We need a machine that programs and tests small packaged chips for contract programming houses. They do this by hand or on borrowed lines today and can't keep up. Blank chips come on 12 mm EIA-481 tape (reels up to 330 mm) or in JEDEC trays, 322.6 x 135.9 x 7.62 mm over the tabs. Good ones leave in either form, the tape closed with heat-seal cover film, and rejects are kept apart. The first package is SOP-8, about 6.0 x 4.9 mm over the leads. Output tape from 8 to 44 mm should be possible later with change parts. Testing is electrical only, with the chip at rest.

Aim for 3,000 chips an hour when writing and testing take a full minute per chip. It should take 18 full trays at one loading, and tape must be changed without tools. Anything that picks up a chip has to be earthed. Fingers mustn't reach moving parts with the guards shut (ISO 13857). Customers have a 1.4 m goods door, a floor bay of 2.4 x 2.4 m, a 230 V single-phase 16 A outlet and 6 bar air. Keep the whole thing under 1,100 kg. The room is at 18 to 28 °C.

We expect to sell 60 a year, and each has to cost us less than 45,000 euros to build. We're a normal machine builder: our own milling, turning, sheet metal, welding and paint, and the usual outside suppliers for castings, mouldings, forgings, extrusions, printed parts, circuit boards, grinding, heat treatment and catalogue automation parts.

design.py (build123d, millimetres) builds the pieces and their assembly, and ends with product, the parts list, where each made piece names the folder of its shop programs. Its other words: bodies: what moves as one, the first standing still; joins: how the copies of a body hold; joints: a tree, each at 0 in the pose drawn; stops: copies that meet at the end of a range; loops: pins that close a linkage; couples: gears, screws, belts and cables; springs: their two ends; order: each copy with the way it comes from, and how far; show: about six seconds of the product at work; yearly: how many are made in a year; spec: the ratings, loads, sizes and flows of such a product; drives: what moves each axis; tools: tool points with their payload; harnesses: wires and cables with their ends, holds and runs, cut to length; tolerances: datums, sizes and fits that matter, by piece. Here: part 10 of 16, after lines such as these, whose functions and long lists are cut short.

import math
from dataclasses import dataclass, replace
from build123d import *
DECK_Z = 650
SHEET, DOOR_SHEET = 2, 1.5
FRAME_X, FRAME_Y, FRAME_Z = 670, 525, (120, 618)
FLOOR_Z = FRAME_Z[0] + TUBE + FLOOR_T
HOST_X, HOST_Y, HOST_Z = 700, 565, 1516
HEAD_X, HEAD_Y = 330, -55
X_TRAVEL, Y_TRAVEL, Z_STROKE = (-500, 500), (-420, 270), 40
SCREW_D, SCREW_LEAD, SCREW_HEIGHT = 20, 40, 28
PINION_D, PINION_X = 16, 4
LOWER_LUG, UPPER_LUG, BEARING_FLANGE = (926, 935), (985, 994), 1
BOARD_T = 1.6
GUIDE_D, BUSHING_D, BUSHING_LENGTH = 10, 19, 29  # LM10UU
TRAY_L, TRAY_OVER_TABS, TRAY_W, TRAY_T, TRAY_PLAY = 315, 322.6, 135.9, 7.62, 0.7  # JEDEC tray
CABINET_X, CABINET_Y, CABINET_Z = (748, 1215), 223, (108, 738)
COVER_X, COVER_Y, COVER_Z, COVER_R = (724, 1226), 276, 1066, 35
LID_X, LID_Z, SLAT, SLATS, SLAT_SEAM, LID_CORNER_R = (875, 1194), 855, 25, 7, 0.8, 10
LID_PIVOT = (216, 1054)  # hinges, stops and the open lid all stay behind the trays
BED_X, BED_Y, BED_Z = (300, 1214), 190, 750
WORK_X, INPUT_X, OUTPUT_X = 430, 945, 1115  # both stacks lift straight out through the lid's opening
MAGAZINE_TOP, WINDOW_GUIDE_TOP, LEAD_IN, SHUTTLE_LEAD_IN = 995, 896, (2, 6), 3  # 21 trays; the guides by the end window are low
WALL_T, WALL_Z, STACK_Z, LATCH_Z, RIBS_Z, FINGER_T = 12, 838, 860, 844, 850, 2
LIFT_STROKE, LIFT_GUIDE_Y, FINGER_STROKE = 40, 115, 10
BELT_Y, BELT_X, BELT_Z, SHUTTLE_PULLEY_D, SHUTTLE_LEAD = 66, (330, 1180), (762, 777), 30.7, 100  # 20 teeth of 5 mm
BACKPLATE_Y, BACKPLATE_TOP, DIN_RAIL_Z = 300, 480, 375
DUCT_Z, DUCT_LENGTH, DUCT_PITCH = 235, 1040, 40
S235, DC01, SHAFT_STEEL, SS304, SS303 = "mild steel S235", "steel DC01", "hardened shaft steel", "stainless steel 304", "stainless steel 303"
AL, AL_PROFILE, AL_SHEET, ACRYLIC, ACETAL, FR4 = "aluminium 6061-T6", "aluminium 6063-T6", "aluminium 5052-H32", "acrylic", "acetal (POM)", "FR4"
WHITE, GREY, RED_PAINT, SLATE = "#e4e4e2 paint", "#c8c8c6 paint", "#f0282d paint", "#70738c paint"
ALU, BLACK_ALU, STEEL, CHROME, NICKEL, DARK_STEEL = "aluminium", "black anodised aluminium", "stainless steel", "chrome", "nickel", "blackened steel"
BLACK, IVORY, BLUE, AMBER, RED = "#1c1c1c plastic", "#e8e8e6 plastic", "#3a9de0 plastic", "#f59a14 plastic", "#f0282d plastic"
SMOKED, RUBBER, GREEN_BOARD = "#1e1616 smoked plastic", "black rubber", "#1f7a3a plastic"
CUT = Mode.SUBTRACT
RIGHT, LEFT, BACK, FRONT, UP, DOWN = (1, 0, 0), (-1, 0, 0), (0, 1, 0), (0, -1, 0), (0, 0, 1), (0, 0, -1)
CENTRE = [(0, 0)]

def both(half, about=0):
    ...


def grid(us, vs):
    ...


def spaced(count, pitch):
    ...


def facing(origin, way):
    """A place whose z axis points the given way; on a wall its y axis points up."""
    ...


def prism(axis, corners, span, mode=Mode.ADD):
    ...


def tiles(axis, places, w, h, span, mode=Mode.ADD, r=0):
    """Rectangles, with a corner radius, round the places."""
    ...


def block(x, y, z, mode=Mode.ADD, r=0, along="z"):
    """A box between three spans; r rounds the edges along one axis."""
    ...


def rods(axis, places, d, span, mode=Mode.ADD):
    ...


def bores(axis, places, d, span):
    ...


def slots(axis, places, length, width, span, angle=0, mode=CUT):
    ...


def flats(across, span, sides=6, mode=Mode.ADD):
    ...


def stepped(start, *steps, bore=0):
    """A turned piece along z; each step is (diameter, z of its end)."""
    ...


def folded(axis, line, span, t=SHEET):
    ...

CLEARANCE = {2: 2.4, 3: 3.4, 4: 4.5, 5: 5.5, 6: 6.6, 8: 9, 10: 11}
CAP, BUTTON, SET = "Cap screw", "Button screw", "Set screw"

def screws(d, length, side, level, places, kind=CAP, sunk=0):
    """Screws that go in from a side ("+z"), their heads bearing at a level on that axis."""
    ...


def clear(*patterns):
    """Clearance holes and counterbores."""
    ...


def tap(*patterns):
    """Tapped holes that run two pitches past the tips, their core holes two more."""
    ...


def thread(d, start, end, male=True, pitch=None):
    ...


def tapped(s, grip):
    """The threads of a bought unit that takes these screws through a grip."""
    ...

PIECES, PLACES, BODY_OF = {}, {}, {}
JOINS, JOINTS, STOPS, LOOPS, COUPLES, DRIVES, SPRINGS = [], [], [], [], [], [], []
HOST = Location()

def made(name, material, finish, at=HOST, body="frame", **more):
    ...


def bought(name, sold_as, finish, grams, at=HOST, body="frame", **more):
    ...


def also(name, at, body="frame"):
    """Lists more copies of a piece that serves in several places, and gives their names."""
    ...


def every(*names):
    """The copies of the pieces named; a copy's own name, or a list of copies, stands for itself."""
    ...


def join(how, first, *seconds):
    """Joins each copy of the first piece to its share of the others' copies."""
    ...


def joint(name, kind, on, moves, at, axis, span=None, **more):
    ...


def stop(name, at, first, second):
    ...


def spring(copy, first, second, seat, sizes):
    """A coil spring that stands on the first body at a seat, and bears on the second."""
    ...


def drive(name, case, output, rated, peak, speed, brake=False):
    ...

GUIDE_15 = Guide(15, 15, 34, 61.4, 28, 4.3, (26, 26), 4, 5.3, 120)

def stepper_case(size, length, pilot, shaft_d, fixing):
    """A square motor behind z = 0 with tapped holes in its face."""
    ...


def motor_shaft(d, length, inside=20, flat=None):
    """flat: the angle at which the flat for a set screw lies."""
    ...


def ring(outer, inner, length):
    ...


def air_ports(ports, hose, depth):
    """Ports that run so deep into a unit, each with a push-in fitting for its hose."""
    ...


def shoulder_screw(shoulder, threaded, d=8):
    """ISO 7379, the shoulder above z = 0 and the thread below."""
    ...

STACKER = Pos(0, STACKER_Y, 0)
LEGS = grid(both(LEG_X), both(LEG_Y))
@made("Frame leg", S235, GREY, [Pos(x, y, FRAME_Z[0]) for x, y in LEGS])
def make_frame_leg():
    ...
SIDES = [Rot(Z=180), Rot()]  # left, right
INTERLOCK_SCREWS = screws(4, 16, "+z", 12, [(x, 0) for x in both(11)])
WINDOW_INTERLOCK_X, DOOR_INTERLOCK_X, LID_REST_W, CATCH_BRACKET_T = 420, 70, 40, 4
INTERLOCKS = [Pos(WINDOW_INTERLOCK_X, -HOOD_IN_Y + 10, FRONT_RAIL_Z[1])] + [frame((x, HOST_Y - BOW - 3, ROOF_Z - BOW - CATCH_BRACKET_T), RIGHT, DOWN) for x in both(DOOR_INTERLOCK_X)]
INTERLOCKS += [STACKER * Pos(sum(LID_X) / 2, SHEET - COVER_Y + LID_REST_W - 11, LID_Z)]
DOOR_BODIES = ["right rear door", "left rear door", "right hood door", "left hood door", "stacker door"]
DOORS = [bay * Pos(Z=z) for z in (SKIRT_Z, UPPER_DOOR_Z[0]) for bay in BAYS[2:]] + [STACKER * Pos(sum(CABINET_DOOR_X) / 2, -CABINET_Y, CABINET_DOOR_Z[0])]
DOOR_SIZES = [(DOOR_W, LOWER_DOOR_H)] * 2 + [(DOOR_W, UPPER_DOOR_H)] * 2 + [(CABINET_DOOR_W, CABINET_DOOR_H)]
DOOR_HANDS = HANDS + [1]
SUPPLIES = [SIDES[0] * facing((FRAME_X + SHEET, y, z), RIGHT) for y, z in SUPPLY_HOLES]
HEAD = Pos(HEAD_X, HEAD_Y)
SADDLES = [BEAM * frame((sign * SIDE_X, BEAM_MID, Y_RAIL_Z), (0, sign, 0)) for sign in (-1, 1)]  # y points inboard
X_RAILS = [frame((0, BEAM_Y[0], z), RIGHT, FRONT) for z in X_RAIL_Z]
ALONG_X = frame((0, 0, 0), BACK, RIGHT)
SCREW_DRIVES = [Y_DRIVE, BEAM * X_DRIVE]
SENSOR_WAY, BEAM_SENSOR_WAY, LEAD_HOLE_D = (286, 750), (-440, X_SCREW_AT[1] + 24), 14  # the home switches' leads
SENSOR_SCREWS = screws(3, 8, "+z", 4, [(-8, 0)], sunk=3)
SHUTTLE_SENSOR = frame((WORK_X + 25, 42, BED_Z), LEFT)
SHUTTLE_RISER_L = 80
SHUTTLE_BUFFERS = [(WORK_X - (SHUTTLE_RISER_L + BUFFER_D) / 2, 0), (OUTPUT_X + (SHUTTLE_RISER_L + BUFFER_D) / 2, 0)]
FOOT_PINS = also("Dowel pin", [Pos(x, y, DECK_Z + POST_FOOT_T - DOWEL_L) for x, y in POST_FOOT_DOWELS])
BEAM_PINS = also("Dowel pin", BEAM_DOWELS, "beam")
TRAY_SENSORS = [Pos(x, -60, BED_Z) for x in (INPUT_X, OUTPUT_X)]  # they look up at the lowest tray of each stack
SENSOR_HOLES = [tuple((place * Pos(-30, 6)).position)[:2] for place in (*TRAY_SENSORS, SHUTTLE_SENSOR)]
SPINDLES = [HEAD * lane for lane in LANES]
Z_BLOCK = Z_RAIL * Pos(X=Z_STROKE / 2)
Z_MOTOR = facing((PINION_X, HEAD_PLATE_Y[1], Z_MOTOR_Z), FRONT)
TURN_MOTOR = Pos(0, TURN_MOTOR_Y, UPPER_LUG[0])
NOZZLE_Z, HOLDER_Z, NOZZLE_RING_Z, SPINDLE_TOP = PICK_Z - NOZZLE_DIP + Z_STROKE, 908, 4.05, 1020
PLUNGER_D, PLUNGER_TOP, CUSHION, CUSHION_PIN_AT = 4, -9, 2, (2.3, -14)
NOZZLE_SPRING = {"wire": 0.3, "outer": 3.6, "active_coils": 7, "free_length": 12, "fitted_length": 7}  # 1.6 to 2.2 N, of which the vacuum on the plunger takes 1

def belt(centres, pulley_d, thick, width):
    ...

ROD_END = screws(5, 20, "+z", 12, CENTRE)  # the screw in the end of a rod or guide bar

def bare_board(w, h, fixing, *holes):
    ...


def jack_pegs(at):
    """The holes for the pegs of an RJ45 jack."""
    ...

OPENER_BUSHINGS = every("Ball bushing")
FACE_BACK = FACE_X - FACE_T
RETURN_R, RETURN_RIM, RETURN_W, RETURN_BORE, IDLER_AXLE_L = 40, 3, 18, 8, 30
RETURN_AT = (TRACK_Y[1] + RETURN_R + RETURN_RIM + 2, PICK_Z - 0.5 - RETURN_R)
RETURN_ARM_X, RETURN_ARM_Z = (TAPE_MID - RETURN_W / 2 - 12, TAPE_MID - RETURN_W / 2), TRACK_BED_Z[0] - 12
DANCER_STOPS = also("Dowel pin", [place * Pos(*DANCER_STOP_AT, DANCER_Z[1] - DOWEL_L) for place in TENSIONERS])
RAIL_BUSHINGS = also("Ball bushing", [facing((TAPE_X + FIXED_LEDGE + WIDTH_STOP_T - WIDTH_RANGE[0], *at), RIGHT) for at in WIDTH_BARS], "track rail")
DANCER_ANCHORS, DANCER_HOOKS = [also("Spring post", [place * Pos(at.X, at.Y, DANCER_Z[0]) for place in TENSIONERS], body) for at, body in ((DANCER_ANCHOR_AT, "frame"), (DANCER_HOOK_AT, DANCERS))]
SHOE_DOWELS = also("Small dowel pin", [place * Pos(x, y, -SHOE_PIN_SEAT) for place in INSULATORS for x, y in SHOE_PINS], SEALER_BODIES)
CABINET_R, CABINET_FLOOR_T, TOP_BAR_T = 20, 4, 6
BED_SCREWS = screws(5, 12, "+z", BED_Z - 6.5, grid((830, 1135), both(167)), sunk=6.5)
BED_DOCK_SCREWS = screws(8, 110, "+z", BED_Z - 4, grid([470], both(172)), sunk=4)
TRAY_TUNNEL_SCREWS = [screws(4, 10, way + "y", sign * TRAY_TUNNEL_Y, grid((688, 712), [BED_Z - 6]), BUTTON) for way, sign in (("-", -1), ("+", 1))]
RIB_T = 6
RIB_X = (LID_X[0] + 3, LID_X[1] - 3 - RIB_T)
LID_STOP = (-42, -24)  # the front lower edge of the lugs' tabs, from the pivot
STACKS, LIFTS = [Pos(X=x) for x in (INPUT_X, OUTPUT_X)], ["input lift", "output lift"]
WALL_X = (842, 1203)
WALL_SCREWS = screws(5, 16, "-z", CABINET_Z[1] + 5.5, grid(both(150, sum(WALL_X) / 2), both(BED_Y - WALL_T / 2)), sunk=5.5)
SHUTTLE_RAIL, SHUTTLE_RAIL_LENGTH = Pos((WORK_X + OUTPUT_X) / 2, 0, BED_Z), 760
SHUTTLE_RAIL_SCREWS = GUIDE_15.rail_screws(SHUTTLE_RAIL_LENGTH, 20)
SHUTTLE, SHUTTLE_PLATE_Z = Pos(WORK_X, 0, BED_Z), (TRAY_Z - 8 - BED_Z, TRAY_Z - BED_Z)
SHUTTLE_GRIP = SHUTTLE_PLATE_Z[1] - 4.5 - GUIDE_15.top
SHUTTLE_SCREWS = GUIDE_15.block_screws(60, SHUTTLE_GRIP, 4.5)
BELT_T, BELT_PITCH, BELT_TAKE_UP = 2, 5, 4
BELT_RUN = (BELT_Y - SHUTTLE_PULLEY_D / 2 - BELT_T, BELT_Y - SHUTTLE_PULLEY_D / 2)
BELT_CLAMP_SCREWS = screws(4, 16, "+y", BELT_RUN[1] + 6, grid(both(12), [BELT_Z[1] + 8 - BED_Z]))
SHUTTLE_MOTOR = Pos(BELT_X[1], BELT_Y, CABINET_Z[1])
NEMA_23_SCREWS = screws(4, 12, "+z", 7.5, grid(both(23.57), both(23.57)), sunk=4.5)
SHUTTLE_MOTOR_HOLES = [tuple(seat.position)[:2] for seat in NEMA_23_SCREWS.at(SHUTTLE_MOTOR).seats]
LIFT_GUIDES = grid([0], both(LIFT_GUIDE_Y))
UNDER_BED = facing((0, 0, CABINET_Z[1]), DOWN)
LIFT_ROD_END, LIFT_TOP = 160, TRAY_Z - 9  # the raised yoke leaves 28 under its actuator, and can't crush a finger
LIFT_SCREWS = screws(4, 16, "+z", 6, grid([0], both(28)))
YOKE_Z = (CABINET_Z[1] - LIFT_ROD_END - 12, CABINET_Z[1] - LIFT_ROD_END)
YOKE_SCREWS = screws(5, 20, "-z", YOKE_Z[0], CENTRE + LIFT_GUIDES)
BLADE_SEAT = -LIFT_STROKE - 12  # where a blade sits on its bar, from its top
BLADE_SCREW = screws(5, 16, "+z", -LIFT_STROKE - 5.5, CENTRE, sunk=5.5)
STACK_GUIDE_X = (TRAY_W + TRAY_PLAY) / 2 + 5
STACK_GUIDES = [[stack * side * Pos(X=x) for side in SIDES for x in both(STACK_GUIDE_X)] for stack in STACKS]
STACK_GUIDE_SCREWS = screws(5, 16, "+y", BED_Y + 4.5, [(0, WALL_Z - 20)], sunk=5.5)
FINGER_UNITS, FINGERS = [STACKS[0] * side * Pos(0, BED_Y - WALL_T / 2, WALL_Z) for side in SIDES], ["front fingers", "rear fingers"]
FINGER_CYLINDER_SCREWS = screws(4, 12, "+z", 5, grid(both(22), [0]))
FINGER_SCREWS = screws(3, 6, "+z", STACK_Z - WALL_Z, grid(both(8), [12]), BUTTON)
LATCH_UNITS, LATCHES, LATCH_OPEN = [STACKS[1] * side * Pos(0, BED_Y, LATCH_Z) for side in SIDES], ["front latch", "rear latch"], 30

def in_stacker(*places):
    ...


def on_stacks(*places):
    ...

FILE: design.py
@made("Lid rest", S235, WHITE, STACKER * Pos(sum(LID_X) / 2, SHEET - COVER_Y, LID_Z))
def make_lid_rest():
    with BuildPart() as p:
        block(both((LID_X[1] - LID_X[0]) / 2), (0, LID_REST_W), (-6, 0))
        tap(INTERLOCK_SCREWS.at(INTERLOCKS[3] * Pos(Z=-1)).seen_from(PLACES["Lid rest"][0]))
    return p.part


LID_LUG_X = (RIB_X[0] - 5, RIB_X[1] + RIB_T + 5)
LID_HINGES = in_stacker(*[facing((x, *LID_PIVOT), way) for x, way in zip(LID_LUG_X, (RIGHT, LEFT))])


def lid_lug():
    """A rib in the cover's rear corner that carries a hinge; the tab at its front end stops the lid."""
    front, low, back, top = LID_PIVOT[0] + LID_STOP[0], LID_PIVOT[1] + LID_STOP[1], COVER_Y - SHEET, COVER_Z - SHEET
    folded("z", [(-RIB_T, front + 22), (-RIB_T, front), (26, front)], (low, low + 13), RIB_T)
    prism("x", [(front + 22, low), (back, low), (back, top, COVER_R - SHEET), (front + 22, top, 3)], (-RIB_T, 0))
    bores("x", [LID_PIVOT], 8, (-RIB_T, 0))


@made("Lid lug", S235, WHITE, STACKER * Pos(X=LID_LUG_X[0]))
def make_lid_lug():
    with BuildPart() as p:
        lid_lug()
    return p.part


@made("Right lid lug", S235, WHITE, STACKER * Pos(X=LID_LUG_X[1]))
def make_right_lid_lug():
    with BuildPart() as p:
        lid_lug()
        mirror(about=Plane.YZ, mode=Mode.REPLACE)
    return p.part


LID_HINGE = "press-in torque hinge 12 x 30, knurled barrel and shaft, 9 N m"  # the shut lid weighs on the pair with 14 N m


@bought("Lid pivot", LID_HINGE, STEEL, 14, LID_HINGES)
def make_lid_pivot():
    with BuildPart() as p:
        stepped(-RIB_T, (8.04, 0), (10, 4.9), (7.95, 35.1), (10, 37))
    return p.part


@bought("Lid pivot barrel", LID_HINGE, "zinc steel", 18, LID_HINGES, "tray lid")
def make_lid_pivot_barrel():
    with BuildPart() as p:
        stepped(5, (12.04, 5 + RIB_T), (15, 35), bore=8)
    return p.part


@made("Tray bed", AL, ALU, STACKER)
def make_tray_bed():
    thick = (CABINET_Z[1], BED_Z)
    with BuildPart() as p:
        block(BED_X, both(BED_Y), thick, r=6)
        tiles("z", grid((470, 670), both(105)), 160, 100, thick, CUT, r=15)
        bores("z", grid((INPUT_X, OUTPUT_X), both(LIFT_GUIDE_Y)), BUSHING_D, thick)
        for places, width, span in (([(BELT_X[1], BELT_Y)], 38.5, thick), (SHUTTLE_MOTOR_HOLES, CLEARANCE[4], thick), (SHUTTLE_MOTOR_HOLES, 8, (BED_Z - NEMA_23_SCREWS.sunk, BED_Z))):
            slots("z", places, width + BELT_TAKE_UP, width, span)  # the motor slides to tension the belt
        bores("z", [(BELT_X[0], BELT_Y), *SHUTTLE_BUFFERS], 6, thick)
        bores("z", SENSOR_HOLES, LEAD_HOLE_D, thick)
        clear(BED_SCREWS, BED_DOCK_SCREWS, WALL_SCREWS)
        tap(*TRAY_TUNNEL_SCREWS)
        tap(replace(SHUTTLE_RAIL_SCREWS, length=22).at(SHUTTLE_RAIL), replace(LIFT_SCREWS, length=18).at(UNDER_BED).at(*STACKS), SENSOR_SCREWS.at(SHUTTLE_SENSOR, *TRAY_SENSORS))
    return p.part


@made("Dock post", AL, ALU, in_stacker(*[Pos(seat.position.X, seat.position.Y, DECK_Z) for seat in BED_DOCK_SCREWS.seats]))
def make_dock_post():
    return ring(35, CLEARANCE[8], CABINET_Z[1] - DECK_Z)


@made("Stack wall", AL, ALU, [STACKER, STACKER * Pos(Y=WALL_T - 2 * BED_Y)])
def make_stack_wall():
    thick = (BED_Y - WALL_T, BED_Y)
    with BuildPart() as p:
        block(WALL_X, thick, (BED_Z, WALL_Z))
        bores("y", [(x, 790) for x in (INPUT_X, OUTPUT_X)], 36, thick)
        tap(WALL_SCREWS, replace(STACK_GUIDE_SCREWS, length=18).at(*STACK_GUIDES[0], *STACK_GUIDES[1]), FINGER_CYLINDER_SCREWS.at(FINGER_UNITS[1]))
    return p.part


def stack_guide(top):
    """A post at a corner of the tray bay. Its shoulder stands on the wall; the shuttle passes under its ribs, which are bevelled at both ends to gather a tray."""
    end, (ease, rise) = (TRAY_L + TRAY_PLAY) / 2, LEAD_IN
    bevelled = lambda face, way: [(face + way * ease, RIBS_Z), (face, RIBS_Z + rise), (face, top - rise), (face + way * ease, top)]
    block(both(11), (BED_Y - WALL_T, BED_Y), (WALL_Z, top))
    block(both(11), (BED_Y, BED_Y + 10), (WALL_Z - 40, top))
    prism("x", [(BED_Y, RIBS_Z), (BED_Y, top), *bevelled(end, 1)[::-1]], both(11))
    prism("y", bevelled(5, -1) + bevelled(-5, 1)[::-1], (140, BED_Y))
    block(both(5), (end, BED_Y), (RIBS_Z, top))
    bores("x", [(BED_Y, LATCH_Z)], 4.05, both(11))  # at the output it takes a latch's pin
    clear(STACK_GUIDE_SCREWS)


@made("Tall guide", AL, ALU, in_stacker(*[guide for guide in STACK_GUIDES[0] + STACK_GUIDES[1] if guide.position.X < OUTPUT_X]))
def make_tall_guide():
    """Four hold the input stack; two more hold both ends and one side of the nested output stack, to the same height."""
    with BuildPart() as p:
        stack_guide(MAGAZINE_TOP)
    return p.part


@made("Output guide", AL, ALU, in_stacker(*[guide for guide in STACK_GUIDES[1] if guide.position.X > OUTPUT_X]))
def make_output_guide():
    with BuildPart() as p:
        stack_guide(WINDOW_GUIDE_TOP)
    return p.part


@made("Latch pin", SS303, STEEL, in_stacker(*[unit * ALONG_X for unit in LATCH_UNITS]))
def make_latch_pin():
    with BuildPart() as p:
        rods("z", CENTRE, 4, both(STACK_GUIDE_X + 10))
        chamfer(p.edges().filter_by(GeomType.CIRCLE), 0.5)
    return p.part


@made("Stack latch", AL, ALU, in_stacker(*LATCH_UNITS), LATCHES)
def make_stack_latch():
    """A rising tray tips it up, and it falls back under the tray 4 before the lift's stroke ends."""
    half, foot, top, tail = STACK_GUIDE_X - 11.2, WALL_Z - LATCH_Z, 12, 14
    heel = tail * math.tan(math.radians(LATCH_OPEN))
    with BuildPart() as p:
        block(both(half), (-36, 0), (RIBS_Z - LATCH_Z, top))
        block(both(half), (-14, heel), (-4, top))
        block(both(half), (-14, -8), (foot, top))  # stands on the wall
        block(both(half), (heel, heel + 4), (-tail, top))  # meets the wall when it is open
        for y in ((-50, -18), (-5, 40)):
            block(both(48), y, both(30), CUT, r=5)  # leaves two fingers beside the tray's tab
        bores("x", CENTRE, 4.1, both(STACK_GUIDE_X))
    return p.part


FINGER_CYLINDER = "air cylinder with slide table, bore 10, stroke 10, spring extended, air retracts"  # without air the fingers stay under the stack
FINGER_PORTS = [facing((16 * way[0], 31, 7), way) for way in (RIGHT, LEFT)]  # self-sealing, for a hose from either side


@bought("Finger cylinder", FINGER_CYLINDER, ALU, 70, in_stacker(*FINGER_UNITS))
def make_finger_cylinder():
    with BuildPart() as p:
        block(both(16), (-8, 44), (0, 14))
        block(both(27), both(6), (0, 5))
        block(both(8.05), (0, 24 + FINGER_STROKE), (3.95, 10.05), CUT)
        block(both(4.05), (0, 24 + FINGER_STROKE), (10, 14), CUT)
        air_ports(FINGER_PORTS, 4, 4)
        bores("y", grid(both(12), [7]), 2.4, (-5, 33))  # galleries lead the air to the slide's front; the spring lies behind the slide
        bores("x", [(-3, 7)], 2.2, both(12))
        bores("y", [(0, 7)], 4, (-5, 0))
        clear(FINGER_CYLINDER_SCREWS)
    return p.part


@bought("Finger slide", FINGER_CYLINDER, STEEL, 35, in_stacker(*FINGER_UNITS), FINGERS, threads=tapped(FINGER_SCREWS, FINGER_T))
def make_finger_slide():
    with BuildPart() as p:
        block(both(8), (0, 24), (4, 10))
        block(both(4), (0, 24), (10, 15))
        block(both(15), (-4, 28), (14.2, STACK_Z - WALL_Z - FINGER_T))
        tap(FINGER_SCREWS)
    return p.part


@made("Finger plate", SS304, STEEL, in_stacker(*FINGER_UNITS), FINGERS)
def make_finger_plate():
    """It goes into the gap of 3.8 between the end tabs of two stacked JEDEC trays."""
    tip = (TRAY_L + TRAY_PLAY) / 2 + 0.15 - (BED_Y - WALL_T / 2)
    with BuildPart() as p:
        block(both(40), (tip, 22), (STACK_Z - WALL_Z - FINGER_T, STACK_Z - WALL_Z), r=3)
        clear(FINGER_SCREWS)
    return p.part


@bought("Shuttle rail", "profile rail size 15 x 760 with block", STEEL, 1100, STACKER * SHUTTLE_RAIL)
def make_shuttle_rail():
    return GUIDE_15.rail(SHUTTLE_RAIL_LENGTH, SHUTTLE_RAIL_SCREWS)


@bought("Shuttle block", "profile rail size 15 x 760 with block", STEEL, 180, STACKER * SHUTTLE, "shuttle", threads=tapped(SHUTTLE_SCREWS, SHUTTLE_GRIP))
def make_shuttle_block():
    return GUIDE_15.block(SHUTTLE_SCREWS)


@made("Shuttle riser", AL, ALU, STACKER * SHUTTLE, "shuttle")
def make_shuttle_riser():
    low, top = GUIDE_15.top, SHUTTLE_PLATE_Z[0]
    with BuildPart() as p:
        prism("x", [(-20, low), (BELT_RUN[0] - 14, low), (BELT_RUN[0] - 14, 8), (BELT_RUN[0], 8), (BELT_RUN[0], low + 14), (20, low + 14), (20, top), (-20, top)], both(SHUTTLE_RISER_L / 2))
        clear(SHUTTLE_SCREWS)
        tap(BELT_CLAMP_SCREWS)
    return p.part


@made("Shuttle plate", AL, ALU, STACKER * SHUTTLE, "shuttle")
def make_shuttle_plate():
    low, floor = SHUTTLE_PLATE_Z
    bay = (TRAY_W + TRAY_PLAY, TRAY_OVER_TABS + TRAY_PLAY)  # tray bay for a JEDEC tray
    quarter = [(74, 80, 2), (20, 80, 5), (20, 166, 1)]
    half = quarter + [(-x, y, r) for x, y, r in quarter[::-1]]
    with BuildPart() as p:
        prism("z", half + [(-x, -y, r) for x, y, r in half], (low, floor + 2 * SHUTTLE_LEAD_IN))
        tiles("z", CENTRE, *bay, (floor, floor + SHUTTLE_LEAD_IN), CUT)
        with BuildSketch(Plane.XY.offset(floor + 2 * SHUTTLE_LEAD_IN)):
            Rectangle(*[side + 2 * SHUTTLE_LEAD_IN for side in bay])
        extrude(amount=-SHUTTLE_LEAD_IN, taper=45, mode=CUT)  # the rim gathers a tray that is let down
        clear(SHUTTLE_SCREWS)
    return p.part


@made("Belt clamp", AL, ALU, STACKER * SHUTTLE, "shuttle")
def make_belt_clamp():
    with BuildPart() as p:
        block(both(20), (BELT_RUN[1], BELT_RUN[1] + 6), (10, GUIDE_15.top + 14), r=2, along="y")
        slots("y", [(BELT_PITCH * k, 17) for k in range(-3, 4)], 26, 3.2, (BELT_RUN[1], BELT_RUN[1] + 2), 90)  # take the belt's teeth
        clear(BELT_CLAMP_SCREWS)
    return p.part


SHUTTLE_STEPPER = "stepper motor size 57, 24 V, 1.1 N m, with encoder"


@bought("Shuttle motor case", SHUTTLE_STEPPER, DARK_STEEL, 880, STACKER * SHUTTLE_MOTOR, threads=tapped(NEMA_23_SCREWS, 7.5))
def make_shuttle_motor_case():
    return stepper_case(57, 76, 38.1, 8, NEMA_23_SCREWS)


@bought("Shuttle motor shaft", SHUTTLE_STEPPER, STEEL, 20, STACKER * SHUTTLE_MOTOR, "shuttle rotor")
def make_shuttle_motor_shaft():
    return motor_shaft(8, 32)


def shuttle_pulley(bore):
    low, high = BELT_Z[0] - BED_Z - 0.5, BELT_Z[1] - BED_Z + 0.5
    with BuildPart() as p:
        stepped(0.2, (22, low - 1.5), (36, low), (SHUTTLE_PULLEY_D, high), (36, high + 1.5), bore=bore)
    return p.part


@bought("Shuttle pulley", "5M pulley 20 teeth, clamp hub 8", ALU, 45, STACKER * Pos(BELT_X[1], BELT_Y, BED_Z), "shuttle rotor")
def make_shuttle_pulley():
    return shuttle_pulley(8)


@bought("Shuttle idler", "5M idler 20 teeth with bearings, bore 8", ALU, 50, STACKER * Pos(BELT_X[0], BELT_Y, BED_Z), "shuttle idler")
def make_shuttle_idler():
    return shuttle_pulley(8.05)


@bought("Idler axle", "shoulder screw 8 x 30, M6, with thread lock", STEEL, 20, [STACKER * Pos(BELT_X[0], BELT_Y, BED_Z), facing((RETURN_ARM_X[1], *RETURN_AT), RIGHT)], threads=[thread(6, -10, 0)])
def make_idler_axle():
    return shoulder_screw(IDLER_AXLE_L, 10)


@bought("Shuttle belt", "5M toothed belt 1800 x 15", RUBBER, 110, STACKER * Pos(sum(BELT_X) / 2, BELT_Y, BELT_Z[0]), material="rubber")
def make_shuttle_belt():
    return belt(BELT_X[1] - BELT_X[0], SHUTTLE_PULLEY_D, BELT_T, BELT_Z[1] - BELT_Z[0])


LIFT_ACTUATOR = "lead screw actuator size 42, stroke 40, 24 V, 200 N, self-locking, with encoder"


@bought("Lift actuator", LIFT_ACTUATOR, DARK_STEEL, 480, on_stacks(UNDER_BED))
def make_lift_actuator():
    with BuildPart() as p:
        tiles("z", CENTRE, 42, 42, (0, 92), r=4)
        tiles("z", CENTRE, 42, 68, (0, 6), r=4)
        bores("z", CENTRE, 20, (30, 40 + LIFT_STROKE))
        bores("z", CENTRE, 12.1, (30, 92))
        clear(LIFT_SCREWS)
    return p.part


@bought("Lift rod", LIFT_ACTUATOR, CHROME, 70, on_stacks(UNDER_BED), LIFTS, threads=tapped(ROD_END.at(Pos(Z=LIFT_ROD_END)), 12))
def make_lift_rod():
    with BuildPart() as p:
        stepped(30 + LIFT_STROKE, (19.9, 40 + LIFT_STROKE), (12, LIFT_ROD_END))
        tap(ROD_END.at(Pos(Z=LIFT_ROD_END)))
    return p.part


LIFT_BUSHINGS = also("Ball bushing", on_stacks(*[Pos(x, y, BED_Z - BUSHING_LENGTH + 8) for x, y in LIFT_GUIDES]))


@made("Lift yoke", AL, ALU, on_stacks(HOST), LIFTS)
def make_lift_yoke():
    with BuildPart() as p:
        tiles("z", CENTRE, 25, 2 * LIFT_GUIDE_Y + 20, YOKE_Z, r=3)
        clear(YOKE_SCREWS)
    return p.part


@made("Lift bar", SHAFT_STEEL, STEEL, on_stacks(*[Pos(x, y, YOKE_Z[1]) for x, y in LIFT_GUIDES]), LIFTS)
def make_lift_bar():
    with BuildPart() as p:
        stepped(0, (GUIDE_D, LIFT_TOP + BLADE_SEAT - YOKE_Z[1]))
        chamfer(p.edges().filter_by(GeomType.CIRCLE), 0.5)
        tap(ROD_END.at(Rot(X=180)), BLADE_SCREW.at(Pos(Z=LIFT_TOP - YOKE_Z[1])))
    return p.part


@made("Lift blade", AL, ALU, on_stacks(*[side * Pos(0, LIFT_GUIDE_Y, LIFT_TOP) for side in SIDES]), LIFTS)
def make_lift_blade():
    with BuildPart() as p:
        block(both(60), both(10), (BLADE_SEAT - 4, 0))
        block(both(26), both(10), (-LIFT_STROKE, 10), CUT, r=5, along="y")  # rises round the shuttle's arm
        bores("z", CENTRE, GUIDE_D, (BLADE_SEAT - 4, BLADE_SEAT))
        clear(BLADE_SCREW)
    return p.part


# ================================================================ electrics and air
# All mains gear is finger-safe (IP20), so the cabinet's doors need no lock.
# Units on the backplate lie about the middle of their back, with z toward the rear doors.
BACKPLATE_T, STANDOFF_L = 4, 10
BACKPLATE_SCREWS = screws(4, 8, "+z", FLOOR_Z + BACKPLATE_T, grid((-500, 80, 500), [BACKPLATE_Y - 30]), BUTTON)
DIN_RAIL_X, DIN_RAIL_LENGTH, DIN_RAIL_PITCH = -265, 560, 135
UNIT_SIZES = {  # width, height, depth
    "Mains terminals": (62, 56, 48), "Circuit breaker": (36, 85, 76), "Mains filter": (44, 90, 80), "Contactor": (45, 77, 95),
    "Main supply": (56, 125, 130), "Programmer supply": (44, 125, 115), "Safety relay": (45, 99, 114), "Fuse terminals": (72, 70, 70),
    "Network switch": (60, 156, 105), "Servo drive": (55, 150, 170), "Z servo drive": (90, 150, 170), "Turn drive": (100, 120, 45),
}
SERVO_SOCKETS = (70, 95)  # for motor and encoder, from the backplate
VALVE_PORTS = [Pos(x, -15, 60) for x in spaced(12, 15)]
MANIFOLD_PORTS = [facing((-92, y, 19), LEFT) for y in (18, -18)]  # from the regulator, and on to the head
AIR_UNIT_W, AIR_BRACKET_T, DUMP_PORT_Z = 53, 3, 96
REGULATOR_AXIS = AIR_BRACKET_T + AIR_UNIT_W / 2  # from the side panel
REGULATOR_PORTS = [facing((AIR_UNIT_W / 2 * way[0], 0, REGULATOR_AXIS), way) for way in (RIGHT, LEFT)]  # from the works' air, and on through the panel
DUMP_PORTS = [facing((AIR_UNIT_W / 2 * way[0], 0, DUMP_PORT_Z), way) for way in (LEFT, RIGHT)]
AIR_INLET_PORT = facing((9, 0, REGULATOR_AXIS), RIGHT)
DIN_RAIL_SCREWS = screws(4, 8, "+z", 1, grid(spaced(5, DIN_RAIL_PITCH), [0]), BUTTON)
SERVO_DRIVE_SCREWS = screws(4, 8, "+z", 4, grid([0], both(84)), BUTTON)
STEPPER_DRIVE_SCREWS = screws(4, 8, "+z", 4, grid([0], both(69)), BUTTON)
DUCT_SCREWS = screws(4, 8, "+z", 2, grid(both(480), [0]), BUTTON)
INTERFACE_BOARD, INTERFACE_HOLES, INTERFACE_JACK_AT = (114, 154), grid(both(40), both(52)), (10, -67)
TERMINAL_X = INTERFACE_BOARD[0] / 2 - 6.5
INTERFACE_TERMINALS = {  # edge, place along it, nets
    "supply": (1, 64, ["+24V", "GND"]),
    "feeder": (1, 36, ["+24V_FEEDER", "GND", "FEEDER_A", "FEEDER_B"]),
    "head": (1, 16, ["VIN", "GND", "HEAD_A", "HEAD_B"]),
    "stand": (1, -3, ["GND", "STAND_A", "STAND_B"]),
    "stacker": (1, -20, ["GND", "STACKER_A", "STACKER_B"]),
    "fans": (1, -42, ["VIN", "GND", "VIN", "GND"]),
    "valves": (-1, 49, ["VIN", *[f"VALVE{n}" for n in range(1, 12)]]),
    "light": (-1, 17, ["VIN", "STROBE", "GND"]),
    "console": (-1, -19, ["VIN", *[f"{kind}{n + 1}" for kind, count in (("TIER", 3), ("LAMP", 5), ("BUTTON", 5)) for n in range(count)]]),
    "watch": (-1, -57, ["VIN", "SAFETY_OK", "VIN", "AIR_OK"]),
}
INTERFACE_SCREWS = screws(3, 6, "+z", BOARD_T, INTERFACE_HOLES, BUTTON)
COMPUTER, MANIFOLD, DUMP_VALVE = Pos(300, -260, FLOOR_Z), Pos(-150, 60, FLOOR_Z), Pos(-480, 120, FLOOR_Z)
REGULATOR = SUPPLIES[2] * Pos(X=130)
COMPUTER_SCREWS = screws(4, 8, "+z", 3, grid(both(175), both(120)), BUTTON).at(COMPUTER)
MANIFOLD_SCREWS = screws(4, 12, "+z", 8, grid(both(98), [0])).at(MANIFOLD)
DUMP_VALVE_SCREWS = screws(4, 8, "+z", AIR_BRACKET_T, grid(both(16), [-50]), BUTTON).at(DUMP_VALVE)
REGULATOR_SCREWS = screws(5, 12, "-z", -SHEET, [(d, d) for d in both(15)], BUTTON)


def on_backplate(x, z, out=0):
    return facing((x, BACKPLATE_Y + out, z), BACK)


DIN_RAIL, DUCT, INTERFACE = on_backplate(DIN_RAIL_X, DIN_RAIL_Z), on_backplate(0, DUCT_Z), on_backplate(80, DIN_RAIL_Z, STANDOFF_L - BACKPLATE_T)
SERVO_DRIVES, Z_DRIVE = [on_backplate(x, DIN_RAIL_Z) for x in (430, 500)], on_backplate(340, DIN_RAIL_Z)
STEPPER_DRIVES = [on_backplate(220, DIN_RAIL_Z), STACKER * Pos(980, 40, CABINET_Z[0] + CABINET_FLOOR_T), facing((FACE_BACK, -1020, 430), LEFT)]
STAND_TERMINALS = facing((FACE_BACK, -1150, 620), LEFT)
STANDOFFS = [INTERFACE * Pos(u, v, -STANDOFF_L) for u, v in INTERFACE_HOLES]


@made("Backplate", "galvanised steel DX51D", "zinc steel")
def make_backplate():
    with BuildPart() as p:
        folded("x", [(BACKPLATE_Y - 45, FLOOR_Z), (BACKPLATE_Y, FLOOR_Z), (BACKPLATE_Y, BACKPLATE_TOP), (BACKPLATE_Y - 32, BACKPLATE_TOP)], both(550), BACKPLATE_T)
        bores("y", [(s.position.X, s.position.Z) for s in STANDOFFS], 4.2, both(5, BACKPLATE_Y))
        tie_slots("Backplate", BACKPLATE_T + 0.2)
        clear(BACKPLATE_SCREWS)
        tap(DIN_RAIL_SCREWS.at(DIN_RAIL), DUCT_SCREWS.at(DUCT), SERVO_DRIVE_SCREWS.at(*SERVO_DRIVES, Z_DRIVE), STEPPER_DRIVE_SCREWS.at(STEPPER_DRIVES[0]))
    return p.part


@bought("DIN rail", "top-hat rail 35 x 7.5, 560 long", "zinc steel", 185, DIN_RAIL)
def make_din_rail():
    half = [(13.5, 0), (13.5, 6.5), (17.5, 6.5), (17.5, 7.5), (12.5, 7.5), (12.5, 1)]
    with BuildPart() as p:
        prism("x", half + [(-u, v) for u, v in half[::-1]], both(DIN_RAIL_LENGTH / 2))
        clear(DIN_RAIL_SCREWS)
    return p.part


def rail_unit(name, ways):
    """Control gear that clips on the 35 mm rail, stepped back at its two rows of terminals. It gives the level of the front."""
    width, height, depth = UNIT_SIZES[name]
    shoulder = round(0.7 * depth)
    tiles("z", CENTRE, width, height, (4, shoulder))
    tiles("z", CENTRE, width, height - 30, (4, depth))
    tiles("z", CENTRE, width, 35, (6.5, 7.5), CUT)
    prism("x", [(-17.5, 4), (17.5, 4), (17, 6.5), (-17, 6.5)], both(width), CUT)
    bores("z", grid(spaced(ways, width / ways), both(height / 2 - 7.5)), min(7, width // ways - 1.5), (shoulder - 5, shoulder))
    return depth


def terminal_strip(name, ways):
    width, height, _ = UNIT_SIZES[name]
    with BuildPart() as p:
        front = rail_unit(name, ways)
        tiles("z", grid(spaced(ways - 1, width / ways), [0]), 0.6, height, (front - 4, front), CUT)
    return p.part


def power_supply(name):
    with BuildPart() as p:
        front = rail_unit(name, 6)
        tiles("z", grid([0], spaced(9, 8)), UNIT_SIZES[name][0] - 20, 3, (front - 3, front), CUT)  # vents
    return p.part


def on_rail(x):
    return on_backplate(x, DIN_RAIL_Z)


@bought("Mains terminals", "terminal strip, 12 ways 4 mm2, with earth terminals and two 4 A fused ways for computer and monitor", "#9a9a9a plastic", 130, on_rail(-499))
def make_mains_terminals():
    return terminal_strip("Mains terminals", 12)


@bought("Circuit breaker", "residual current breaker, 2 poles, 230 V C13 30 mA", IVORY, 220, on_rail(-448))
def make_circuit_breaker():
    with BuildPart() as p:
        front = rail_unit("Circuit breaker", 2)
        prism("x", [(-12, front), (2, front), (6, front + 9), (1, front + 10)], both(15))  # toggle
        rods("z", [(9, 18)], 7, (front, front + 2))  # test button
    return p.part


@bought("Mains filter", "rail mains filter 250 V 16 A", "zinc steel", 330, on_rail(-406))
def make_mains_filter():
    with BuildPart() as p:
        rail_unit("Mains filter", 3)
    return p.part


@bought("Contactor", "contactor 3 poles 18 A with mirror contact, coil 24 V", "#4a4a4a plastic", 490, [on_rail(x) for x in (-359, -312)])
def make_contactor():
    """Two in series, one on each channel; the safety relay resets only when both mirror contacts say that they have dropped."""
    with BuildPart() as p:
        front = rail_unit("Contactor", 5)
        tiles("z", CENTRE, 22, 12, (front - 4, front), CUT)
        tiles("z", CENTRE, 10, 8, (front - 4, front))  # the contact carrier shows its state
    return p.part


@bought("Safety relay", "configurable safety relay, 20 inputs, 4 outputs with off delay, 24 V 5 W", "#f2c80f plastic", 280, on_rail(-158))
def make_safety_relay():
    with BuildPart() as p:
        front = rail_unit("Safety relay", 8)
        tiles("z", [(0, 16)], 32, 22, (front - 1, front), CUT, r=1)  # display
        rods("z", [(0, -14)], 14, (front, front + 4))
    return p.part


@bought("Main supply", "slim rail power supply 230 V to 24 V 480 W", ALU, 1000, on_rail(-259))
def make_main_supply():
    return power_supply("Main supply")


@bought("Programmer supply", "slim rail power supply 230 V to 12 V 240 W", ALU, 700, on_rail(-206))
def make_programmer_supply():
    return power_supply("Programmer supply")


@bought("Fuse terminals", "distribution terminals with eight fused ways, 0 V and earth rows", "#9a9a9a plastic", 210, on_rail(-97))
def make_fuse_terminals():
    return terminal_strip("Fuse terminals", 8)


@bought("Stand terminals", "push-in distribution block with adhesive base, 8 ways 2.5 mm2", "#9a9a9a plastic", 45, STAND_TERMINALS)
def make_stand_terminals():
    with BuildPart() as p:
        tiles("z", CENTRE, 60, 30, (0, 22), r=1)
        tiles("z", grid(spaced(8, 7), both(8)), 4, 6, (20, 22), CUT)  # release keys
    return p.part


@bought("Network switch", "rail Ethernet switch, 16 ports with PoE, 24 V 30 W", DARK_STEEL, 750, on_rail(-29))
def make_network_switch():
    with BuildPart() as p:
        rail_unit("Network switch", 4)
        sockets("Network switch")
    return p.part


@bought("Wiring duct", "slotted wiring duct 40 x 60, 1040 long", "#9a9a9a plastic", 420, DUCT)
def make_wiring_duct():
    with BuildPart() as p:
        tiles("z", CENTRE, DUCT_LENGTH, 40, (0, 60))
        tiles("z", CENTRE, DUCT_LENGTH, 36, (2, 60), CUT)
        tiles("z", grid(range((DUCT_PITCH - DUCT_LENGTH) // 2, DUCT_LENGTH // 2, DUCT_PITCH), [0]), 18, 40, (8, 60), CUT)
        slots("z", [(seat.position.X, 0) for seat in DUCT_SCREWS.seats], 14, CLEARANCE[4], (0, 2))
    return p.part


def book_drive(name, width, height, depth, fixing):
    with BuildPart() as p:
        tiles("z", CENTRE, width, height + 30, (0, 4), r=3)
        tiles("z", CENTRE, width, height, (0, depth), r=2)
        tiles("z", grid([width / 2 - 4, width / 2 - 9], [0]), 2.5, height, (10, depth), CUT)  # fins
        tiles("z", [(-8, 16 - height / 2)], 24, 10, (depth - 1, depth), CUT)  # display
        sockets(name)
        clear(fixing)
    return p.part


@bought("Servo drive", "servo drive 230 V 750 W with quick stop input, braking resistor, dynamic brake and safe torque off", BLACK, 1500, SERVO_DRIVES)
def make_servo_drive():
    return book_drive("Servo drive", *UNIT_SIZES["Servo drive"], SERVO_DRIVE_SCREWS)


@bought("Z servo drive", "four-axis servo drive 230 V 4 x 50 W with safe torque off", BLACK, 1900, Z_DRIVE)
def make_z_servo_drive():
    return book_drive("Z servo drive", *UNIT_SIZES["Z servo drive"], SERVO_DRIVE_SCREWS)


@bought("Turn drive", "four-axis closed-loop stepper drive 24 V 3 A, on the drive bus", BLACK, 600, STEPPER_DRIVES[0])
@bought("Stacker drive", "three-axis closed-loop stepper drive 24 V 3 A with sensor inputs, RS-485", BLACK, 600, STEPPER_DRIVES[1])
@bought("Stand drive", "closed-loop stepper drive 24 V 2 A with a torque output, RS-485", BLACK, 500, STEPPER_DRIVES[2])
def make_stepper_drive(name):
    return book_drive(name, *UNIT_SIZES["Turn drive"], STEPPER_DRIVE_SCREWS)


@bought("Standoff", "STANDOFF M3x10", STEEL, 0, STANDOFFS)
def make_standoff():
    return ring(4.2, 3, STANDOFF_L)


@made("Interface board", FR4, GREEN_BOARD, INTERFACE)
def make_interface_board():
    return bare_board(*INTERFACE_BOARD, INTERFACE_SCREWS, jack_pegs(INTERFACE_JACK_AT))


@bought("Computer", "industrial computer with motion card, 230 V 250 W", DARK_STEEL, 9000, COMPUTER)
def make_computer():
    with BuildPart() as p:
        tiles("z", CENTRE, 370, 300, (0, 3), r=5)
        tiles("z", CENTRE, 330, 380, (0, 175), r=4)
        tiles("y", grid(range(-140, 20, 12), [88]), 5, 120, (-190, -187), CUT)
        tiles("y", grid([92], (95, 135)), 110, 28, (-190, -188), CUT, r=1)  # drive bays
        bores("y", [(125, 40)], 16, (-190, -188))
        tiles("y", grid(spaced(7, 20), [70]), 14, 100, (188, 190), CUT)  # card slots
        sockets("Computer")
        clear(COMPUTER_SCREWS.seen_from(COMPUTER))
    return p.part


@bought("Valve manifold", "manifold of twelve 3/2 solenoid valves, 24 V 0.6 W each", IVORY, 1200, MANIFOLD)
def make_valve_manifold():
    with BuildPart() as p:
        tiles("z", CENTRE, 210, 60, (0, 8), r=3)
        tiles("z", CENTRE, 184, 60, (0, 28))
        valves = [port.position.X for port in VALVE_PORTS]
        tiles("z", grid(valves, [8]), 12, 90, (28, 60), r=1)
        block(both(92), (38, 53), (28, 56))  # the solenoids' wiring duct
        bores("z", grid(valves, [14]), 4, (58, 60))  # manual overrides
        rods("x", grid(both(18), [19]), 13, (92, 120))  # silencers
        air_ports(VALVE_PORTS, 4, 16)
        for port, hose in zip(MANIFOLD_PORTS, (8, 6)):
            air_ports([port], hose, 176)
        bores("y", [(-84, 19)], 4.5, both(18))
        clear(MANIFOLD_SCREWS.seen_from(MANIFOLD))
    return p.part


@bought("Filter regulator", "filter regulator G1/4 with gauge and wall plate, 0.6 MPa", ALU, 380, REGULATOR, threads=tapped(REGULATOR_SCREWS, SHEET))
def make_filter_regulator():
    """It hangs outside the left panel, beside the isolator: the gauge faces out, and the bowl drains outside the cabinet."""
    axis, front = [(0, REGULATOR_AXIS)], AIR_BRACKET_T + AIR_UNIT_W
    with BuildPart() as p:
        tiles("z", CENTRE, 90, 60, (0, AIR_BRACKET_T), r=4)
        tiles("y", axis, AIR_UNIT_W, AIR_UNIT_W, both(22), r=4)
        for d, span in ((36, (22, 72)), (42, (-107, -22)), (12, (-122, -107))):  # knob, bowl, drain cock
            rods("y", axis, d, span)
        rods("z", CENTRE, 40, (front, front + 20))
        air_ports(REGULATOR_PORTS, 8, 27)
        tap(REGULATOR_SCREWS)
    return p.part


@bought("Dump valve", "soft-start and dump valve G1/4 with pressure switch, silencer and bracket, 24 V 2 W", ALU, 340, DUMP_VALVE)
def make_dump_valve():
    half, (low, high) = AIR_UNIT_W / 2, both(22, DUMP_PORT_Z)
    with BuildPart() as p:
        folded("x", [(-65, 0), (-half, 0), (-half, high)], both(26), AIR_BRACKET_T)
        tiles("z", CENTRE, AIR_UNIT_W, AIR_UNIT_W, (low, high), r=4)
        stepped(low - 40, (20, low))  # silencer
        tiles("z", CENTRE, 30, 22, (high, high + 32), r=2)  # pilot
        air_ports(DUMP_PORTS, 8, 27)
        clear(DUMP_VALVE_SCREWS.seen_from(DUMP_VALVE))
    return p.part


@bought("Isolator", "lockable rotary isolator 22 mm, 2 poles, 250 V 20 A", RED, 120, SUPPLIES[0], threads=[thread(22, -14, 0, pitch=1)])
def make_isolator():
    with BuildPart() as p:
        stepped(-50, (20, -14), (22, 0), (56, 10))
        tiles("z", CENTRE, 12, 52, (10, 26), r=4)
    return p.part


@bought("Mains inlet", "panel mains connector, 3 poles, 250 V 20 A", BLACK, 45, SUPPLIES[1], threads=[thread(22, -14, 0, pitch=1)])
def make_mains_inlet():
    with BuildPart() as p:
        stepped(-24, (20, -14), (22, 0), (32, 3), (26, 20))
        bores("z", CENTRE, 20, (4, 20))
    return p.part

@bought("Air inlet", "bulkhead push-in elbow, 8 mm hose", NICKEL, 70, SUPPLIES[2], threads=[thread(22, -14, 0, pitch=1)])
def make_air_inlet():
    with BuildPart() as p:
        stepped(-24, (16, -14), (22, 0), (16, 18))
        flats(27, (0, 6))
        tiles("z", CENTRE, 18, 18, (18, REGULATOR_AXIS + 9), r=1)
        bores("z", CENTRE, 8, (-24, REGULATOR_AXIS + 4))
        air_ports([AIR_INLET_PORT], 8, 9)
    return p.part


EARTH_STUDS = [door * facing((hand * (w / 2 - 70), DOOR_SHEET, 170), BACK) for door, (w, _), hand in zip(DOORS, DOOR_SIZES, DOOR_HANDS)]
EARTH_STUDS += [Pos(-535, 220, FLOOR_Z), facing((SHEET - HOST_X, 480, 720), RIGHT), facing((-FRAME_X, 200, 380), RIGHT), STACKER * Pos(1120, -120, CABINET_Z[0] + CABINET_FLOOR_T)]


@bought("Earth stud", "weld-on earth stud M5 x 16 with serrated flange nut", "zinc steel", 6, EARTH_STUDS, DOOR_BODIES + ["frame"] * 4, material=S235)
def make_earth_stud():  # the ring terminal lies between flange and nut
    with BuildPart() as p:
        stepped(0, (12, 2), (5, 4), (11.5, 5), (5, 16))
        flats(8, (5, 9))
    return p.part


# ================================================================ joins
# MIG seams on frames, TIG seams ground flush on the skin, spot welds on laps
join("weld", "Foot plate", "Frame leg")
join("weld", "Foot boss", "Foot bar", "Foot bar")
for k, (x, y) in enumerate(LEGS):
    join("weld", f"Frame leg-{k + 1}", *[f"Long tube-{n + (y > 0)}" for n in (1, 3)], *[f"Cross tube-{n + (x > 0)}" for n in (1, 4)], f"Deck pad-{k + 1}")
for cross, long in ((3, 1), (6, 3), (7, 3)):
    join("weld", f"Cross tube-{cross}", f"Long tube-{long}", f"Long tube-{long + 1}")
for k, bearer in enumerate(["Cross tube-6", "Cross tube-7", "Long tube-3", "Long tube-4"]):
    join("weld", f"Deck pad-{k + 5}", bearer)
join("weld", "Cabinet floor", "Long tube-1", "Long tube-2", "Cross tube-3")
join("weld", "Cable strip", *every("Cross tube")[3:])
POSTS = ["Left rear post-1", "Left front post-1", "Right front post-1", "Right rear post-1"]
for name in ("Roof", "Side header", "Arch corner"):
    join("weld", name, *POSTS)
join("weld", "Side header", "Arch corner")
join("weld", "Roof", "Side header", "Roof bow", "Roof hinge base")
for name in ("Plinth band", "Crown band", "Corner bevel", "Front rail"):
    join("weld", name, *POSTS[1:3])
join("weld", "Corner bevel", "Plinth band-1", "Crown band-1", "Plinth band-2", "Crown band-2")
join("weld", "Right front post", "Front panel", "Switch pod", "Pod cap")
join("weld", "Switch pod", "Pod cap", "Pod backing")
join("weld", "Front rail", "Interlock pad")
join("weld", "Panel stile", "Front panel", "Front rail")
join("weld", "Pane rail", *POSTS)
join("weld", "Roof bow-1", "Strut hanger")
join("weld", "Roof bow-3", "Catch bracket")
DOOR_LEAVES = every("Rear door", "Hood door", "Stacker door")
DOOR_POSTS = [POSTS[k] for k in (3, 0, 3, 0)] + ["Cabinet upright-3"]
join("weld", "Hinge arm", *DOOR_POSTS)
join("weld", "Hinge leaf", *DOOR_LEAVES)
join("weld", "Front cover", "Cover ledge")
join("weld", "Long tube-3", "Cover hook")
join("weld", "Window header", "Window frame", "Window cheek", "Roof hinge leaf")
join("weld", "Window frame", "Window grip", "Window cheek")
join("weld", "Window grip", "Window cheek")
for pane, seat in (("Front window", "Window frame"), ("Side window", "Side header"), ("Rear window", "Hood door"), ("End window", "Cover end")):
    join("glue", f"{pane} tape", pane)
    join("glue", f"{pane} tape", seat)
join("glue", "Side window tape", *POSTS)
join("glue", "Interlock actuator", "Window grip", "Hood door", "Bottom slat")  # bonded for good, so that none can be taken off to cheat its switch
join("weld", "Earth stud", *DOOR_LEAVES, "Cabinet floor", "Left rear post", "Left side panel", "Cabinet base")
join("snap", "Switch pod", "Push button", "USB socket", "Wrist strap jack", "Cable grommet")
join("press", "Monitor arm", "Pivot bush")
join("glue", every("Dowel pin")[:2], "Arm bracket", "Monitor knuckle")
join("weld", "Keyboard shelf", "Shelf lug", "Shelf ear", "Shelf handle")
join("rests", "Keyboard", "Keyboard shelf")
join("rests", "Mouse", "Keyboard shelf")
join("weld", "Gantry post", "Post foot")
join("weld", "Side beam", "Gantry post")
join("weld", "Side beam", "Rail seat")
join("weld", "Side beam", "Y stop block")
join("press", "Post foot", *FOOT_PINS)
join("press", "Cross beam", *BEAM_PINS)
for k, axis in enumerate("YX"):
    join("clamp", f"{axis} coupling", f"{axis} motor shaft", f"{axis} ball screw")
    join("press", f"{axis} ball screw", f"Fixed support ring-{k + 1}", f"Floating support ring-{k + 1}")  # the fixed pair is also drawn up by its lock nut
    join("snap", f"{axis} ball screw", f"Screw clip-{k + 1}")
join("clamp", "X coupling shell", "X motor shaft")
join("glue", "Z carriage", "Spindle bearing outer")
join("press", "Spindle", "Spindle bearing inner")
join("clamp", "Spindle pulley", "Spindle")
join("clamp", "Turn motor pulley", "Turn motor shaft")
join("clamp", "Z pinion", "Z motor shaft")
join("snap", "Nozzle", "Nozzle ring")
join("press", "Spindle", "Nozzle ring")  # the ring, squeezed 17%, holds by friction and is pulled out by hand
join("glue", "Nozzle", "Nozzle pin")  # retaining compound, as for all glued pins and bushings
join("solder", "Adapter board", "Chip socket")
join("glue", "Socket table", OPENER_BUSHINGS)
join("rests", "Chip tray", "Reject nest", "Shuttle plate")
join("weld", "Waste chute", "Waste apron")
join("weld", "Bin roof", "Waste duct", "Cross tube-6", "Long tube-3")
join("rests", "Waste bin", "Cabinet floor")
join("glue", "Feeder tag", "Feeder body")
join("weld", "Stand base", "Caster pad", "Stand housing", "Stand shoulder", "Corner bar-2")
join("weld", "Stand housing", "Stand shoulder", "Corner bar-1", *every("Corner bar")[3:], "Motor box", "Screen bracket")
join("weld", "Stand shoulder", *every("Corner bar")[1:3])
join("snap", "Stand switch", "Stand housing")
join("snap", "Tension knob", "Motor box")
join("snap", "Face plate", "Stand button", "Touch panel", "Heat controller")  # panel and controllers are held from behind by their own clips
join("press", "Face plate", "Tape guide pin-3", "Spring post-1")
for seat, pins in (("Tensioner block", "Cover tape post"), ("Tensioner block", DANCER_ANCHORS), ("Dancer arm", every("Tape guide pin")[:2]), ("Dancer arm", DANCER_HOOKS)):
    join("press", seat, pins)
join("glue", "Tensioner block", DANCER_STOPS)
join("press", "Fixed tape rail", "Width bar")
join("press", "Sealing shoe", SHOE_DOWELS)
join("press", "Take-up arbor", "Small dowel pin-1")
join("press", "Width bar-1", "Width stop")
join("glue", "Moving tape rail", RAIL_BUSHINGS)
join("glue", "Pinch roller", "Pinch lever")
join("glue", "Lever pin", "Pinch lever")
join("weld", "Cabinet base", "Foot bar", "Cabinet upright", "Cabinet shell", "Cabinet wall")
join("weld", "Cabinet shell", "Cabinet wall", "Top bar")
join("weld", "Tray tunnel", "Tunnel plate")
join("weld", "Top bar", *[f"Cabinet upright-{k}" for k in (1, 3, 2, 4)])
join("weld", "Tray cover", "Cover end", "Lid lug", "Right lid lug", "Lid rest")
for rib in every("Lid rib"):
    join("weld", rib, "Lid top", "Lid slat", "Bottom slat")
join("press", "Lid pivot", "Lid lug", "Right lid lug")
join("press", "Lid pivot barrel", "Lid rib")
join("glue", "Latch pin", "Output guide")
join("clamp", "Shuttle pulley", "Shuttle motor shaft")
join("glue", "Tray bed", LIFT_BUSHINGS)
RAIL_UNITS = ["Mains terminals", "Circuit breaker", "Mains filter", "Contactor", "Safety relay", "Main supply", "Programmer supply", "Fuse terminals", "Network switch"]
join("snap", "DIN rail", *RAIL_UNITS)
join("glue", "Face plate", "Stand terminals")
join("press", "Backplate", "Standoff")

# ================================================================ axes
SCREW_RATIO = 360 / SCREW_LEAD
X_RANGE, Y_RANGE = [x - HEAD_X for x in X_TRAVEL], [y - HEAD_Y for y in Y_TRAVEL]
joint("y axis", "slide", "frame", "beam", SADDLES[1], BACK, Y_RANGE)
joint("x axis", "slide", "beam", "head", HEAD * X_RAILS[0], RIGHT, X_RANGE)
joint("y screw", "hinge", "frame", "y screw", SCREW_DRIVES[0], BACK)
joint("x screw", "hinge", "beam", "x screw", SCREW_DRIVES[1], RIGHT)
for end in (0, 1):
    stop("y axis", Y_RANGE[end], "Saddle-1", f"End damper-{end + 1}")
    stop("x axis", X_RANGE[end], "Head plate-1", f"End damper-{end + 5}")
for axis, force, nut in zip("YX", (335, 180), every("Ball nut")):
    COUPLES.append({"follows": f"{axis.lower()} screw", "drive": f"{axis.lower()} axis", "ratio": -SCREW_RATIO, "between": [f"{axis} ball screw-1", nut], "unit": True})
    drive(f"{axis.lower()} axis", f"{axis} motor case-1", f"{axis} motor shaft-1", force, 3 * force, 1600)

for n, spindle in enumerate(SPINDLES, 1):
    joint(f"z axis {n}", "slide", "head", f"z slide {n}", spindle * Z_BLOCK, UP, (-Z_STROKE, 0))
    stop(f"z axis {n}", -Z_STROKE, f"Z block-{n}", "Z stop bar-1")
    stop(f"z axis {n}", 0, f"Z block-{n}", "Z stop bar-2")
    joint(f"z pinion {n}", "hinge", "head", f"z pinion {n}", spindle * Z_MOTOR, BACK)
    COUPLES.append({"follows": f"z pinion {n}", "drive": f"z axis {n}", "ratio": 360 / (math.pi * PINION_D), "between": [f"Z pinion-{n}", f"Z rack-{n}"], "unit": True})
    drive(f"z axis {n}", f"Z motor case-{n}", f"Z motor shaft-{n}", 18, 54, 300, brake=True)
    joint(f"turn axis {n}", "hinge", f"z slide {n}", f"spindle {n}", spindle * Pos(Z=UPPER_LUG[0]), UP, (-180, 180))
    joint(f"turn rotor {n}", "hinge", f"z slide {n}", f"turn rotor {n}", spindle * TURN_MOTOR, UP)
    COUPLES.append({"follows": f"turn rotor {n}", "drive": f"turn axis {n}", "between": [f"Turn motor pulley-{n}", f"Spindle pulley-{n}"], "belt": f"Turn belt-{n}"})
    drive(f"turn axis {n}", f"Turn motor case-{n}", f"Turn motor shaft-{n}", 0.012, 0.018, 1800)
    seat = spindle * Pos(Z=HOLDER_Z + PLUNGER_TOP)
    joint(f"cushion {n}", "slide", f"spindle {n}", f"nozzle tip {n}", seat, UP, (0, CUSHION))
    spring(f"Nozzle spring-{n}", f"nozzle tip {n}", f"spindle {n}", seat, NOZZLE_SPRING)
    for end in (0, CUSHION):
        stop(f"cushion {n}", end, f"Nozzle tip-{n}", f"Nozzle pin-{n}")
